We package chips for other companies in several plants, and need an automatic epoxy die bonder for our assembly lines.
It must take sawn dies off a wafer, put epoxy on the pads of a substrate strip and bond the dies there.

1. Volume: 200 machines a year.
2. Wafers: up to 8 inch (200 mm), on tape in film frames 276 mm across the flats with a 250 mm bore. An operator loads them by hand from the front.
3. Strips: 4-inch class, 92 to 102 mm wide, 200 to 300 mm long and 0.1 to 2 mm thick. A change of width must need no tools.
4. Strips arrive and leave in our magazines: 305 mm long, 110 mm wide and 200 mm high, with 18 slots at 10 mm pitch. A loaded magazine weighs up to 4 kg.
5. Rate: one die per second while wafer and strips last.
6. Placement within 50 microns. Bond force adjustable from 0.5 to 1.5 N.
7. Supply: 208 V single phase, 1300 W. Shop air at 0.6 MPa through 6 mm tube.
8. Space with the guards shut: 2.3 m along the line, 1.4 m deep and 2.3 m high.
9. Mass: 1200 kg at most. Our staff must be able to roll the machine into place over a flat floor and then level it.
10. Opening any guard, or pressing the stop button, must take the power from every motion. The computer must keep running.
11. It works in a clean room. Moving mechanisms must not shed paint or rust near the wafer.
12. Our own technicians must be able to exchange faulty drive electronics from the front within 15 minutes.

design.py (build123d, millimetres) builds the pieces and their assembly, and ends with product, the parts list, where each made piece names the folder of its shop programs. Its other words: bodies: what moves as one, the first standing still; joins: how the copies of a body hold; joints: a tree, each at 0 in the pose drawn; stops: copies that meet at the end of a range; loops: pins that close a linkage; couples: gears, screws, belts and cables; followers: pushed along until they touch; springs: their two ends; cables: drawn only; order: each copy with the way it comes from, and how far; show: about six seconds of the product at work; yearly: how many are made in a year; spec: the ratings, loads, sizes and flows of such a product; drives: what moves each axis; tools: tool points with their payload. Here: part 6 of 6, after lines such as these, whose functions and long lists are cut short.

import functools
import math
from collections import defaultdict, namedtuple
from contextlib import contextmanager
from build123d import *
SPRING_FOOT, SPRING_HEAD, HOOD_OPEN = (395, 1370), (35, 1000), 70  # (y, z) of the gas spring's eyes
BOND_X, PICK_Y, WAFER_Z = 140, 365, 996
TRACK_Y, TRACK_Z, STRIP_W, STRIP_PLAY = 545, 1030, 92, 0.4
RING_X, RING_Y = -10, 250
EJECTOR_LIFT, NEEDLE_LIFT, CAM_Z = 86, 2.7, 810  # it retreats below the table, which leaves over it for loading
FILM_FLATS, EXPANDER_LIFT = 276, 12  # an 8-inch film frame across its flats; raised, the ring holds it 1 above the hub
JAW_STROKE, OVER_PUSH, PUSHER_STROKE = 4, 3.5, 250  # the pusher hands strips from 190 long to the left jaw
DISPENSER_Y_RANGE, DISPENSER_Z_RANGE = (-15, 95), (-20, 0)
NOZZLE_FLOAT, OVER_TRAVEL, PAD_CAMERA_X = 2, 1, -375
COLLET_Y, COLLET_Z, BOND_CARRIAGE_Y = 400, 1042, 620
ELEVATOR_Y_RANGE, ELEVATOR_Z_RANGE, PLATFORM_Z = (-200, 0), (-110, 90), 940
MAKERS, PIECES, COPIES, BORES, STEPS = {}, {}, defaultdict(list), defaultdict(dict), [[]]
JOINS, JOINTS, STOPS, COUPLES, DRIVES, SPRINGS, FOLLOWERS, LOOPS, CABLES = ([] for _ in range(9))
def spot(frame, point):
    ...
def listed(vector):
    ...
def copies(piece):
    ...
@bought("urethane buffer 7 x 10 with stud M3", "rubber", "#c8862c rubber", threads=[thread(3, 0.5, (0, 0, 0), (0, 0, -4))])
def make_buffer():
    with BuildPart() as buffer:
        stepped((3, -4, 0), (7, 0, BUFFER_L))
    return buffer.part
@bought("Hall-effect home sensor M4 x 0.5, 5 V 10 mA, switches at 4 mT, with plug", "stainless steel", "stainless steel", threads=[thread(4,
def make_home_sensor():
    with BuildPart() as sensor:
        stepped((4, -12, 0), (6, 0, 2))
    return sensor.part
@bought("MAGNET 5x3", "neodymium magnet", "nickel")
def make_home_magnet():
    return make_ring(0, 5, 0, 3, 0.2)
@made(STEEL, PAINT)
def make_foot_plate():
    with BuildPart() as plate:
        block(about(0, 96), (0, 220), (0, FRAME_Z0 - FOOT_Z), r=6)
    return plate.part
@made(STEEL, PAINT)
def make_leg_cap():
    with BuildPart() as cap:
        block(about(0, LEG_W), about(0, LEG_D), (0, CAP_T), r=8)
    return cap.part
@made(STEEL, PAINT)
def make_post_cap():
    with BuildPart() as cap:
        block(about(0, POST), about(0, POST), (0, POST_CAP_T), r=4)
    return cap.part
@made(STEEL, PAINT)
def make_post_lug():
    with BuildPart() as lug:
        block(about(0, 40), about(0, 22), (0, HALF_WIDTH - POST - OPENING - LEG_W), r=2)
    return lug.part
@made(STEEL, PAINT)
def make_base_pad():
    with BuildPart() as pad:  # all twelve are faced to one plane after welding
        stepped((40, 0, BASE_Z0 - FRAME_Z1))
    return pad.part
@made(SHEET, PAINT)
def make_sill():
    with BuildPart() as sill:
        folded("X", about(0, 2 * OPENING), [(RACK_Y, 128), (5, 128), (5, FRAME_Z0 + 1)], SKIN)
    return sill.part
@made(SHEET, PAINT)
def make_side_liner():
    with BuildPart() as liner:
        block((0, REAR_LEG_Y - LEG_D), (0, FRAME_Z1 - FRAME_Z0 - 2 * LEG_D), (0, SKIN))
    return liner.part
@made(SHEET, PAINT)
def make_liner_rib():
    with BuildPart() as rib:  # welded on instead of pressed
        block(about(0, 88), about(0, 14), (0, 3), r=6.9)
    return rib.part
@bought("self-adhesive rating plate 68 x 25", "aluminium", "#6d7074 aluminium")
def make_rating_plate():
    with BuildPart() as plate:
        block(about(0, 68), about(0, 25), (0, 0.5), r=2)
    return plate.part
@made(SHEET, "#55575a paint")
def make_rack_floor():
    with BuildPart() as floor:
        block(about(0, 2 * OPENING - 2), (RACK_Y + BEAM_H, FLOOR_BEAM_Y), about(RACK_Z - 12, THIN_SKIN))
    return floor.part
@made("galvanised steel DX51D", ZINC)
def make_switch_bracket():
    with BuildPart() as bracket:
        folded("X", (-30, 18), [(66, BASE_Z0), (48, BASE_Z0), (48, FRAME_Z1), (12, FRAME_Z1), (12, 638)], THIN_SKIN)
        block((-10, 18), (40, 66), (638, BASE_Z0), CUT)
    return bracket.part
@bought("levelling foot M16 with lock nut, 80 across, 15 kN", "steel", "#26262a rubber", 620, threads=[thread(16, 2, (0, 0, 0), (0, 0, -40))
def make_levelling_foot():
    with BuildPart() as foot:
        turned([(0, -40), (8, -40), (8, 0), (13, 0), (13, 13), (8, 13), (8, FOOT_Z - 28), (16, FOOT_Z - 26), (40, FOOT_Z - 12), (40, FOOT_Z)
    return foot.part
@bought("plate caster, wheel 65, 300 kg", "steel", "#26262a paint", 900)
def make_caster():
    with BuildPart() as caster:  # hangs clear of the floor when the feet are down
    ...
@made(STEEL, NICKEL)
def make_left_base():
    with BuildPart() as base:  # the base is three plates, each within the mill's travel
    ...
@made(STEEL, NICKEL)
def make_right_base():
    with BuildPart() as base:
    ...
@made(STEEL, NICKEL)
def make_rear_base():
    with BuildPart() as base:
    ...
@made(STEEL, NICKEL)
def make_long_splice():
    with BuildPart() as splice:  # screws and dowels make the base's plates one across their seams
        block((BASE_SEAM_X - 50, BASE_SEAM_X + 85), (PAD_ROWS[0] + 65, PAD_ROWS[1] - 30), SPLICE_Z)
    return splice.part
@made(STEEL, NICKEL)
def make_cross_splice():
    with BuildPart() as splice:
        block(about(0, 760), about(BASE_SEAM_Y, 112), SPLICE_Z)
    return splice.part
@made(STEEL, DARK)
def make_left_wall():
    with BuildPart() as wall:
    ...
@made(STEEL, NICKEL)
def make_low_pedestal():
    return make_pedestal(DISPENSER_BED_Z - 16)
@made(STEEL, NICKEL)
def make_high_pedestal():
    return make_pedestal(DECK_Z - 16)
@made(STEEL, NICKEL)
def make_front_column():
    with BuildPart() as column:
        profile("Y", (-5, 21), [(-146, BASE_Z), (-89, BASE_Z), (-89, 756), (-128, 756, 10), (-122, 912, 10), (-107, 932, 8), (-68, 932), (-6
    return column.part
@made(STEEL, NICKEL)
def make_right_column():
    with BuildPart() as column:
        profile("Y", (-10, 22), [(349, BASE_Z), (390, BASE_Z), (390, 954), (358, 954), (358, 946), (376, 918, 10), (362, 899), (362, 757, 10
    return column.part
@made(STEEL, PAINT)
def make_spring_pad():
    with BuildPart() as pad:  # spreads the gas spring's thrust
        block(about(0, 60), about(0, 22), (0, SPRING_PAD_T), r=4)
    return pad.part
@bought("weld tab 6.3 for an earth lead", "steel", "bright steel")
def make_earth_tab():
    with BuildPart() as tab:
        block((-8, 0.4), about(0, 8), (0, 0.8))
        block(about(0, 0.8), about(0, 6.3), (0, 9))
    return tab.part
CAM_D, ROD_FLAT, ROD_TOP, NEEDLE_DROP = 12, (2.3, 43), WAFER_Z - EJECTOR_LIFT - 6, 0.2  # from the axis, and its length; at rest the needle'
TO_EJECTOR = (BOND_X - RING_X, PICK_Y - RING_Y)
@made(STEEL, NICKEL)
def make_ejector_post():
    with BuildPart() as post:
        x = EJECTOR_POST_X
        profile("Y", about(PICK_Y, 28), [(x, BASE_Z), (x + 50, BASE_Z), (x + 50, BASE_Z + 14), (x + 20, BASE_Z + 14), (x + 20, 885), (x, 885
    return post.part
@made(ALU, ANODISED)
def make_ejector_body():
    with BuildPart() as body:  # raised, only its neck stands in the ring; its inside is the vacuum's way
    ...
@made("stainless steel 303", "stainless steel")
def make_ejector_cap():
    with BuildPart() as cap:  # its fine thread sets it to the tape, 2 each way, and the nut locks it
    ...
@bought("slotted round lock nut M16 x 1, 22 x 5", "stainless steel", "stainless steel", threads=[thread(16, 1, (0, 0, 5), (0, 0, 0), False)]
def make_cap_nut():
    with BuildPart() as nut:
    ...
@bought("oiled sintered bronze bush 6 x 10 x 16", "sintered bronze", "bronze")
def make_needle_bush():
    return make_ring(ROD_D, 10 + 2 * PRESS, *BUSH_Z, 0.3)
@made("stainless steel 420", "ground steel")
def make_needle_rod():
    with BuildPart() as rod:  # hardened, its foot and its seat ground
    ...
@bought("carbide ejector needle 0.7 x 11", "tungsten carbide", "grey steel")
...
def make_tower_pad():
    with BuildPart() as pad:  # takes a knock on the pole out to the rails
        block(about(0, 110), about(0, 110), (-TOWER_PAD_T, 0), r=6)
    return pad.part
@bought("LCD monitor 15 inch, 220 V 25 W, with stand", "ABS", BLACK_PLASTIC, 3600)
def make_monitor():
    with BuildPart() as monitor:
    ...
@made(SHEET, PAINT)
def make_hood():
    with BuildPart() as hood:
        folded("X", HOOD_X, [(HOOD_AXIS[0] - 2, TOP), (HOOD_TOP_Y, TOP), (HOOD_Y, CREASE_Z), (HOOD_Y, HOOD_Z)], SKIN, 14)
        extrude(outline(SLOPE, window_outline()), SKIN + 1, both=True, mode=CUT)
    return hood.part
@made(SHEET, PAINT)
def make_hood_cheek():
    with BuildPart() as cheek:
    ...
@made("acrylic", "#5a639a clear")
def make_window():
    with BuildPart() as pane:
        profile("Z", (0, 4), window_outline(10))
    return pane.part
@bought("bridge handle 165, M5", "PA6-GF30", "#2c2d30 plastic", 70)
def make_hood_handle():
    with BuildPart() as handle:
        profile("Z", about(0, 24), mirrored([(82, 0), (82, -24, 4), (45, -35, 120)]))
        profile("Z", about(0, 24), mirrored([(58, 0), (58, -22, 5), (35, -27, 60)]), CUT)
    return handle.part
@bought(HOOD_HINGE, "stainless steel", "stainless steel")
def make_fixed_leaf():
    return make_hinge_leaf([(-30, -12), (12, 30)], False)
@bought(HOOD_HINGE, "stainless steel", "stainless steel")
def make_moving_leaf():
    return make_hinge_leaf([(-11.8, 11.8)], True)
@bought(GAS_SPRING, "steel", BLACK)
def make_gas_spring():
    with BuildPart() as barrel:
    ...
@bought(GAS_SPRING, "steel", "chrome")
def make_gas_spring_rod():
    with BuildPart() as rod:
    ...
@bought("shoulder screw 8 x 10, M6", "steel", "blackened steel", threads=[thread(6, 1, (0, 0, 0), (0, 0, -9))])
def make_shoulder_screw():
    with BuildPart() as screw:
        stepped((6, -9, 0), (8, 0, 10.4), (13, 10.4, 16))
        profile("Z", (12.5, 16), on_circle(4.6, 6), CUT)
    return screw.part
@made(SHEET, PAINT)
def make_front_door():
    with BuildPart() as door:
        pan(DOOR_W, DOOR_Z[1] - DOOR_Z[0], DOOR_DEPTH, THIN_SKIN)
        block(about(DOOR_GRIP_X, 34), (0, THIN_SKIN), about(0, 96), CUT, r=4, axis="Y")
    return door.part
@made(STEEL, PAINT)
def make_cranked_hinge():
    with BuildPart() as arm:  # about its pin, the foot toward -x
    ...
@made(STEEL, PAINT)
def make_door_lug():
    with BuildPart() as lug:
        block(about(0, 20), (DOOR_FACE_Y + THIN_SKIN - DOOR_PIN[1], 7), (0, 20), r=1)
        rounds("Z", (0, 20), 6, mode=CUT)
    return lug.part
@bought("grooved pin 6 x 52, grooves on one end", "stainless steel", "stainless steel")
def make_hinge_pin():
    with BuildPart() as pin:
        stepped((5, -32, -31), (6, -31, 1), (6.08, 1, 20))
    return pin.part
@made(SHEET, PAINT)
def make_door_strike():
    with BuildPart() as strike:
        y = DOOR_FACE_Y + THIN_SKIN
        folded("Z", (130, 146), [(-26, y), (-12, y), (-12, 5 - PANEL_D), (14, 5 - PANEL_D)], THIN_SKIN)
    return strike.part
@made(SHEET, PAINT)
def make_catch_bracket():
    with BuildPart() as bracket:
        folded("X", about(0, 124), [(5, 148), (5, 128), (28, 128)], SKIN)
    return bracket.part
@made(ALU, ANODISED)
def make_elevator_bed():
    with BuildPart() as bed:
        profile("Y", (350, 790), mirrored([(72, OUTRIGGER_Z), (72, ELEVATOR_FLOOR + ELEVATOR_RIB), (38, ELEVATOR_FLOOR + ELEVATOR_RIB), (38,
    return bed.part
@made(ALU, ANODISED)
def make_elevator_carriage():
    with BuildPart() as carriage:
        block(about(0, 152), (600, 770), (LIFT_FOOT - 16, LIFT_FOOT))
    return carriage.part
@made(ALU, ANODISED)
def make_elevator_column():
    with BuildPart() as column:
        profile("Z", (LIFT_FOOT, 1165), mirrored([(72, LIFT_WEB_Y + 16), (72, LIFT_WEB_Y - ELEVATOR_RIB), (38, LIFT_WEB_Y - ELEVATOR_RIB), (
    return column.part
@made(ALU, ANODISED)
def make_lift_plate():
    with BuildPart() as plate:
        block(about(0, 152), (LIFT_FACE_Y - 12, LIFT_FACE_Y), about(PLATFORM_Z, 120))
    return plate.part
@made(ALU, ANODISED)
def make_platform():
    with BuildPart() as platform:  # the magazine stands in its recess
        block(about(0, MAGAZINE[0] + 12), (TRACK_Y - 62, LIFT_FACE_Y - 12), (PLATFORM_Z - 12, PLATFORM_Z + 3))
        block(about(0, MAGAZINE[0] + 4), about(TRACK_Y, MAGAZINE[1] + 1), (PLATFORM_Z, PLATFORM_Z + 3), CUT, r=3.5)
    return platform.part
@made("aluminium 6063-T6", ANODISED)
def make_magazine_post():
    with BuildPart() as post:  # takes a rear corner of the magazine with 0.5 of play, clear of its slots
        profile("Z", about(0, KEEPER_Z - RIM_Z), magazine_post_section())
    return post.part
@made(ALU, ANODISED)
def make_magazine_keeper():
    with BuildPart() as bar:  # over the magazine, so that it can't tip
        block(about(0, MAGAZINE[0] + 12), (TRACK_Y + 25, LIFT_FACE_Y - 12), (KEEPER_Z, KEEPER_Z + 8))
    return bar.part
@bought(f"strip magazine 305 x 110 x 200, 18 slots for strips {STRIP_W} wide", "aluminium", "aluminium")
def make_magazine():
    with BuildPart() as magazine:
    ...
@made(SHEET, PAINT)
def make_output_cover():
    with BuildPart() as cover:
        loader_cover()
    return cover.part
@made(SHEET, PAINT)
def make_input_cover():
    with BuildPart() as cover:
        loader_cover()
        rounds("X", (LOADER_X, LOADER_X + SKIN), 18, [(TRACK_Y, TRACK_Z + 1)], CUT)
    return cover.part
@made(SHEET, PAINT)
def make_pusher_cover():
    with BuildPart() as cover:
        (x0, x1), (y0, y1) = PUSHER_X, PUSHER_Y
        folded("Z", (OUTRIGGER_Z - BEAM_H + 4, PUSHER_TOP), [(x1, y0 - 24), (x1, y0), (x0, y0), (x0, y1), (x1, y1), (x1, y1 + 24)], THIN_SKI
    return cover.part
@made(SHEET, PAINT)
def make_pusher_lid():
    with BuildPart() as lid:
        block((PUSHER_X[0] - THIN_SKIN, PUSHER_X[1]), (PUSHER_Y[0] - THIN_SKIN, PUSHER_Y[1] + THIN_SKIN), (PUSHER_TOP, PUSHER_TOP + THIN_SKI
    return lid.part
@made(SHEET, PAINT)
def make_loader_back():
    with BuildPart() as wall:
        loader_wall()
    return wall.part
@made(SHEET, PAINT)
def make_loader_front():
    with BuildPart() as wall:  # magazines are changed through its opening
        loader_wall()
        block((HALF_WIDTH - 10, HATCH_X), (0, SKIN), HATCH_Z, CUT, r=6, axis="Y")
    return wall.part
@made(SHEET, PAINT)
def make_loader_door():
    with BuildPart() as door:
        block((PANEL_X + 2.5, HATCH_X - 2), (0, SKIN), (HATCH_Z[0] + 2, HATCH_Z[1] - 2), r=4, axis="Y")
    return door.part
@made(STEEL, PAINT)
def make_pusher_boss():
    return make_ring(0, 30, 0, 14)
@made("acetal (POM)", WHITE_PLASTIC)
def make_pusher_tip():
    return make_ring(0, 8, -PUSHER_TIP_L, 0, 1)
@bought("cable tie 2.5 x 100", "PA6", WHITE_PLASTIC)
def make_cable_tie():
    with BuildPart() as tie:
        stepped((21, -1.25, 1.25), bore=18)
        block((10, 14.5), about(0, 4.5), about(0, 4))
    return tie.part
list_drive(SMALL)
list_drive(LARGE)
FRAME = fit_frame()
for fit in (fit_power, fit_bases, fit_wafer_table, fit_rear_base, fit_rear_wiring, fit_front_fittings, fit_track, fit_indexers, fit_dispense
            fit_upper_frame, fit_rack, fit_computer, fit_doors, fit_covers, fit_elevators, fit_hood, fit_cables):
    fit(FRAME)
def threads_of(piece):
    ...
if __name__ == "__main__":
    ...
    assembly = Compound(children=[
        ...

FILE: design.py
        *copies("Flat plug"),  # Flat plug
        *copies("Chain terminal"),  # Chain terminal
        *copies("Round socket"),  # Round socket
        *copies("Round plug"),  # Round plug
        *copies("Panel connector"),  # Panel connector
        *copies("Rack blank"),  # Rack blank
        *copies("Computer case"),  # Computer case
        *copies("Computer lid"),  # Computer lid
        *copies("Computer front"),  # Computer front
        *copies("Computer back"),  # Computer back
        *copies("Fan"),  # Fan
        *copies("Recessed handle"),  # Recessed handle
        *copies("Computer stay"),  # Computer stay
        *copies("Warning tag"),  # Warning tag
        *copies("Left panel"),  # Left panel
        *copies("Right panel"),  # Right panel
        *copies("Roof"),  # Roof
        *copies("Console"),  # Console
        *copies("Console cheek"),  # Console cheek
        *copies("Desk stiffener"),  # Desk stiffener
        *copies("Gauge panel"),  # Gauge panel
        *copies("Gauge"),  # Gauge
        *copies("Stop button"),  # Stop button
        *copies("Mouse"),  # Mouse
        *copies("Earth panel"),  # Earth panel
        *copies("Earth socket"),  # Earth socket
        *copies("Lower rear panel"),  # Lower rear panel
        *copies("Rear rib"),  # Rear rib
        *copies("Sill tab"),  # Sill tab
        *copies("Roof bracket"),  # Roof bracket
        *copies("Upper rear panel"),  # Upper rear panel
        *copies("Earth terminal"),  # Earth terminal
        *copies("Isolator"),  # Isolator
        *copies("Gland"),  # Gland
        *copies("Magnetic catch"),  # Magnetic catch
        *copies("Signal tower"),  # Signal tower
        *copies("Tower pad"),  # Tower pad
        *copies("Monitor"),  # Monitor
        *copies("Hood"),  # Hood
        *copies("Hood cheek"),  # Hood cheek
        *copies("Window"),  # Window
        *copies("Hood handle"),  # Hood handle
        *copies("Fixed leaf"),  # Fixed leaf
        *copies("Moving leaf"),  # Moving leaf
        *copies("Gas spring"),  # Gas spring
        *copies("Gas spring rod"),  # Gas spring rod
        *copies("Shoulder screw"),  # Shoulder screw
        *copies("Front door"),  # Front door
        *copies("Cranked hinge"),  # Cranked hinge
        *copies("Door lug"),  # Door lug
        *copies("Hinge pin"),  # Hinge pin
        *copies("Door strike"),  # Door strike
        *copies("Catch bracket"),  # Catch bracket
        *copies("Elevator bed"),  # Elevator bed
        *copies("Elevator carriage"),  # Elevator carriage
        *copies("Elevator column"),  # Elevator column
        *copies("Lift plate"),  # Lift plate
        *copies("Platform"),  # Platform
        *copies("Magazine post"),  # Magazine post
        *copies("Magazine keeper"),  # Magazine keeper
        *copies("Magazine"),  # Magazine
        *copies("Output cover"),  # Output cover
        *copies("Input cover"),  # Input cover
        *copies("Pusher cover"),  # Pusher cover
        *copies("Pusher lid"),  # Pusher lid
        *copies("Loader back"),  # Loader back
        *copies("Loader front"),  # Loader front
        *copies("Loader door"),  # Loader door
        *copies("Pusher boss"),  # Pusher boss
        *copies("Pusher tip"),  # Pusher tip
        *copies("Cable tie"),  # Cable tie
        *copies("Small drive housing"),  # Small drive housing
        *copies("Small nut block"),  # Small nut block
        *copies("Small end support"),  # Small end support
        *copies("Small fixed bearing"),  # Small fixed bearing
        *copies("Small fixed bearing ring"),  # Small fixed bearing ring
        *copies("Small end bearing"),  # Small end bearing
        *copies("Small end bearing ring"),  # Small end bearing ring
        *copies("Small lock nut"),  # Small lock nut
        *copies("Small coupling"),  # Small coupling
        *copies("Large drive housing"),  # Large drive housing
        *copies("Large nut block"),  # Large nut block
        *copies("Large end support"),  # Large end support
        *copies("Large fixed bearing"),  # Large fixed bearing
        *copies("Large fixed bearing ring"),  # Large fixed bearing ring
        *copies("Large end bearing"),  # Large end bearing
        *copies("Large end bearing ring"),  # Large end bearing ring
        *copies("Large lock nut"),  # Large lock nut
        *copies("Large coupling"),  # Large coupling
        *copies("Leg"),  # Leg
        *copies("Side beam"),  # Side beam
        *copies("Cross beam"),  # Cross beam
        *copies("Upper rack beam"),  # Upper rack beam
        *copies("Lower rack beam"),  # Lower rack beam
        *copies("Power beam"),  # Power beam
        *copies("Outrigger"),  # Outrigger
        *copies("Left post"),  # Left post
        *copies("Right post"),  # Right post
        *copies("Mid post"),  # Mid post
        *copies("Rear post"),  # Rear post
        *copies("Top rail"),  # Top rail
        *copies("Side rail"),  # Side rail
        *copies("Hinge rail"),  # Hinge rail
        *copies("Rear rail"),  # Rear rail
        *copies("Crossbar"),  # Crossbar
        *copies("Socket screw M8x20"),  # Socket screw M8x20
        *copies("Transformer"),  # Transformer
        *copies("Clinch nut M6"),  # Clinch nut M6
        *copies("Socket screw M6x10"),  # Socket screw M6x10
        *copies("Motor supply"),  # Motor supply
        *copies("Clinch nut M4"),  # Clinch nut M4
        *copies("Socket screw M4x8"),  # Socket screw M4x8
        *copies("Logic supply"),  # Logic supply
        *copies("Fuse block"),  # Fuse block
        *copies("Contactor"),  # Contactor
        *copies("Safety relay"),  # Safety relay
        *copies("Breaker"),  # Breaker
        *copies("Inrush limiter"),  # Inrush limiter
        *copies("Rivet nut M6x4"),  # Rivet nut M6x4
        *copies("Socket screw M6x16"),  # Socket screw M6x16
        *copies("Socket screw M8x35"),  # Socket screw M8x35
        *copies("Socket screw M6x35"),  # Socket screw M6x35
        *copies("Dowel 8x24"),  # Dowel 8x24
        *copies("Socket screw M10x35"),  # Socket screw M10x35
        *copies("Button screw M4x10"),  # Button screw M4x10
        *copies("Socket screw M5x12"),  # Socket screw M5x12
        *copies("Dowel 4x10"),  # Dowel 4x10
        *copies("Rail 15Hx479"),  # Rail 15Hx479
        *copies("Block 15H"),  # Block 15H
        *copies("Dowel 3x8"),  # Dowel 3x8
        *copies("Socket screw M4x55"),  # Socket screw M4x55
        *copies("Ball screw 16x10x479"),  # Ball screw 16x10x479
        *copies("Ball nut 16x10"),  # Ball nut 16x10
        *copies("Servo 60"),  # Servo 60
        *copies("Servo 60 rotor"),  # Servo 60 rotor
        *copies("Servo 60 encoder"),  # Servo 60 encoder
        *copies("Socket screw M4x12"),  # Socket screw M4x12
        *copies("Set screw M4x5"),  # Set screw M4x5
        *copies("Socket screw M5x45"),  # Socket screw M5x45
        *copies("Socket screw M5x20"),  # Socket screw M5x20
        *copies("Rail 12x125"),  # Rail 12x125
        *copies("Block 12"),  # Block 12
        *copies("Socket screw M3x10"),  # Socket screw M3x10
        *copies("Socket screw M3x20"),  # Socket screw M3x20
        *copies("Set screw M3x3"),  # Set screw M3x3
        *copies("Socket screw M2.5x8"),  # Socket screw M2.5x8
        *copies("Set screw M2x2.5"),  # Set screw M2x2.5
        *copies("Ejector cylinder"),  # Ejector cylinder
        *copies("Ejector cylinder rod"),  # Ejector cylinder rod
        *copies("Socket screw M3x8"),  # Socket screw M3x8
        *copies("Socket screw M4x16"),  # Socket screw M4x16
        *copies("Rail 15Hx420"),  # Rail 15Hx420
        *copies("Ball screw 16x10x325"),  # Ball screw 16x10x325
        *copies("Socket screw M3x5"),  # Socket screw M3x5
        *copies("Socket screw M4x25"),  # Socket screw M4x25
        *copies("Socket screw M2x6"),  # Socket screw M2x6
        *copies("Socket screw M5x50"),  # Socket screw M5x50
        *copies("Socket screw M5x16"),  # Socket screw M5x16
        *copies("Socket screw M4x20"),  # Socket screw M4x20
        *copies("Button screw M3x5"),  # Button screw M3x5
        *copies("Socket screw M2.5x6"),  # Socket screw M2.5x6
        *copies("Socket screw M4x10"),  # Socket screw M4x10
        *copies("Button screw M3x8"),  # Button screw M3x8
        *copies("Button screw M5x12"),  # Button screw M5x12
        *copies("Clinch nut M3"),  # Clinch nut M3
        *copies("Socket screw M3x12"),  # Socket screw M3x12
        *copies("Button screw M4x6"),  # Button screw M4x6
        *copies("Terminal block"),  # Terminal block
        *copies("Mains filter"),  # Mains filter
        *copies("Air regulator"),  # Air regulator
        *copies("Valve manifold"),  # Valve manifold
        *copies("Pressure switch"),  # Pressure switch
        *copies("Socket screw M3x6"),  # Socket screw M3x6
        *copies("Ejector valve"),  # Ejector valve
        *copies("Flow control"),  # Flow control
        *copies("Socket screw M3x16"),  # Socket screw M3x16
        *copies("Socket screw M6x25"),  # Socket screw M6x25
        *copies("Ball screw 10x2x60"),  # Ball screw 10x2x60
        *copies("Ball nut 10x2"),  # Ball nut 10x2
        *copies("Servo 40"),  # Servo 40
        *copies("Servo 40 rotor"),  # Servo 40 rotor
        *copies("Servo 40 encoder"),  # Servo 40 encoder
        *copies("Set screw M3x5"),  # Set screw M3x5
        *copies("Socket screw M4x35"),  # Socket screw M4x35
        *copies("Rail 9x79"),  # Rail 9x79
        *copies("Block 9"),  # Block 9
        *copies("Socket screw M3x30"),  # Socket screw M3x30
        *copies("Ball screw 10x10x446"),  # Ball screw 10x10x446
        *copies("Ball nut 10x10"),  # Ball nut 10x10
        *copies("Rail 15x816"),  # Rail 15x816
        *copies("Block 15"),  # Block 15
        *copies("Hose union"),  # Hose union
        *copies("Switch amplifier"),  # Switch amplifier
        *copies("Ball screw 10x10x166"),  # Ball screw 10x10x166
        *copies("Ball screw 10x10x336"),  # Ball screw 10x10x336
        *copies("Rail 15Hx355"),  # Rail 15Hx355
        *copies("Rail 15x236"),  # Rail 15x236
        *copies("Ball screw 10x10x156"),  # Ball screw 10x10x156
        *copies("Rail 9x158"),  # Rail 9x158
        *copies("Ball screw 10x4x66"),  # Ball screw 10x4x66
        *copies("Ball nut 10x4"),  # Ball nut 10x4
        *copies("Braked servo 40"),  # Braked servo 40
        *copies("Braked servo 40 rotor"),  # Braked servo 40 rotor
        *copies("Braked servo 40 encoder"),  # Braked servo 40 encoder
        *copies("Rail 9x38"),  # Rail 9x38
        *copies("Socket screw M3x25"),  # Socket screw M3x25
        *copies("Rail 15Hx150"),  # Rail 15Hx150
        *copies("Ball screw 10x10x66"),  # Ball screw 10x10x66
        *copies("Rail 15x440"),  # Rail 15x440
        *copies("Rail 12x85"),  # Rail 12x85
        *copies("Socket screw M2x10"),  # Socket screw M2x10
        *copies("Socket screw M5x35"),  # Socket screw M5x35
        *copies("Socket screw M5x25"),  # Socket screw M5x25
        *copies("Socket screw M6x8"),  # Socket screw M6x8
        *copies("Panel nut M16x1.5"),  # Panel nut M16x1.5
        *copies("Socket screw M4x6"),  # Socket screw M4x6
        *copies("Computer board"),  # Computer board
        *copies("Cable bush 10"),  # Cable bush 10
        *copies("Panel nut M8x0.75"),  # Panel nut M8x0.75
        *copies("Rivet nut M3x2"),  # Rivet nut M3x2
        *copies("Rivet nut M5x4"),  # Rivet nut M5x4
        *copies("Rivet nut M4x2"),  # Rivet nut M4x2
        *copies("Cable bush 30"),  # Cable bush 30
        *copies("Panel nut M22x1.5"),  # Panel nut M22x1.5
        *copies("Keyboard"),  # Keyboard
        *copies("Cable bush 24"),  # Cable bush 24
        *copies("Dispense controller"),  # Dispense controller
        *copies("Green lamp"),  # Green lamp
        *copies("Amber lamp"),  # Amber lamp
        *copies("Red lamp"),  # Red lamp
        *copies("Cable bush 12"),  # Cable bush 12
        *copies("Rail 15Hx385"),  # Rail 15Hx385
        *copies("Ball screw 16x5x260"),  # Ball screw 16x5x260
        *copies("Ball nut 16x5"),  # Ball nut 16x5
        *copies("Stepper 60"),  # Stepper 60
        *copies("Stepper 60 rotor"),  # Stepper 60 rotor
        *copies("Stepper 60 encoder"),  # Stepper 60 encoder
        *copies("Braked stepper 60"),  # Braked stepper 60
        *copies("Braked stepper 60 rotor"),  # Braked stepper 60 rotor
        *copies("Braked stepper 60 encoder"),  # Braked stepper 60 encoder
        *copies("Pusher cylinder"),  # Pusher cylinder
        *copies("Pusher cylinder rod"),  # Pusher cylinder rod
        *copies("Rivet nut M5x2"),  # Rivet nut M5x2
        *copies("Door switch"),  # Door switch
        *copies("Switch magnet"),  # Switch magnet
        *copies("Hood switch"),  # Hood switch
    ])

PICK, BOND = PICK_Y - COLLET_Y, TRACK_Y - COLLET_Y
TOUCH_DOWN = DISPENSER_Z_RANGE[0] + OVER_TRAVEL + 0.3
SHOW = [{"move": move, "seconds": seconds} for seconds, move in (
    (0.6, {"hood": HOOD_OPEN, "expander": EXPANDER_LIFT}),
    (0.3, {"expander": 0}),
    (0.9, {"wafer x": TO_EJECTOR[0], "wafer y": TO_EJECTOR[1], "wafer turn": 90, "input elevator z": 41, "output elevator z": 41,
           "track width": -1, "left indexer jaw": -JAW_STROKE, "right indexer jaw": -JAW_STROKE}),
    (0.7, {"ejector": EJECTOR_LIFT, "pusher": PUSHER_STROKE, "left indexer": 130, "right indexer": 130, "bond y": PICK, "left dispenser x": -40, "right dispenser x": -20, "left dispenser y": 25, "right dispenser y": 25}),
    (0.4, {"bond z": round(WAFER_Z + NEEDLE_LIFT - NEEDLE_DROP + 0.3 - COLLET_Z, 1), "needle cam": 180, "left dispenser z": TOUCH_DOWN, "right dispenser z": TOUCH_DOWN}),
    (0.4, {"bond z": 0, "needle cam": 0, "left dispenser z": 0, "right dispenser z": 0}),
    (0.7, {"pusher": 0, "bond y": BOND, "bond x": 8, "collet": 90, "wafer x": TO_EJECTOR[0] + 20, "left dispenser y": 5, "right dispenser y": 5}),
    (0.4, {"bond z": TRACK_Z + 0.5 - COLLET_Z, "left dispenser z": TOUCH_DOWN, "right dispenser z": TOUCH_DOWN}),
    (0.4, {"bond z": 0, "left dispenser z": 0, "right dispenser z": 0, "ejector": 0, "left indexer jaw": 0, "right indexer jaw": 0}),
    (0.8, {"bond y": 0, "bond x": 0, "collet": 0, "left indexer": 0, "right indexer": 0, "left dispenser x": 0, "right dispenser x": 0, "left dispenser y": 0, "right dispenser y": 0,
           "input elevator y": -120, "output elevator y": -120}),
    (0.9, {"track width": 0, "wafer x": 0, "wafer y": 0, "wafer turn": 0, "hood": 0, "input elevator y": 0, "output elevator y": 0, "input elevator z": 0, "output elevator z": 0}))]

bodies = defaultdict(list, frame=[])
for copy in (c for found in COPIES.values() for c in found):
    bodies[copy.body].append(copy.name)

product = {
    "name": "Automatic epoxy die bonder",
    "yearly": 200,
    "pieces": {name: {**entry, **({"threads": threads_of(name)} if threads_of(name) else {})} for name, entry in PIECES.items() if COPIES[name]},
    "bodies": dict(bodies),
    "joins": JOINS, "joints": JOINTS, "stops": STOPS, "couples": COUPLES, "followers": FOLLOWERS, "loops": LOOPS,
    "springs": SPRINGS, "drives": DRIVES,
    # Rails, drivers and leads are listed at the head of the section on cables.
    "cables": CABLES,
    "tools": [{"on": "Collet-1", "at": [BOND_X, COLLET_Y, COLLET_Z], "payload_kg": 0.005},
              *({"on": c.name, "at": listed(spot(c.place, (0, 0, NOZZLE_Z - SEAT_Z[1]))), "payload_kg": 0.02} for c in COPIES["Syringe"]),
              {"on": "Wafer hub-1", "at": [RING_X, RING_Y, WAFER_Z], "payload_kg": 0.5},
              *({"on": c.name, "at": listed(spot(c.place, (0, TRACK_Y, PLATFORM_Z))), "payload_kg": 4} for c in COPIES["Platform"])],
    "order": STEPS[0],
    "show": SHOW,
    "spec": {"grams": 1020000, "volts": 208, "watts": 1300},
}
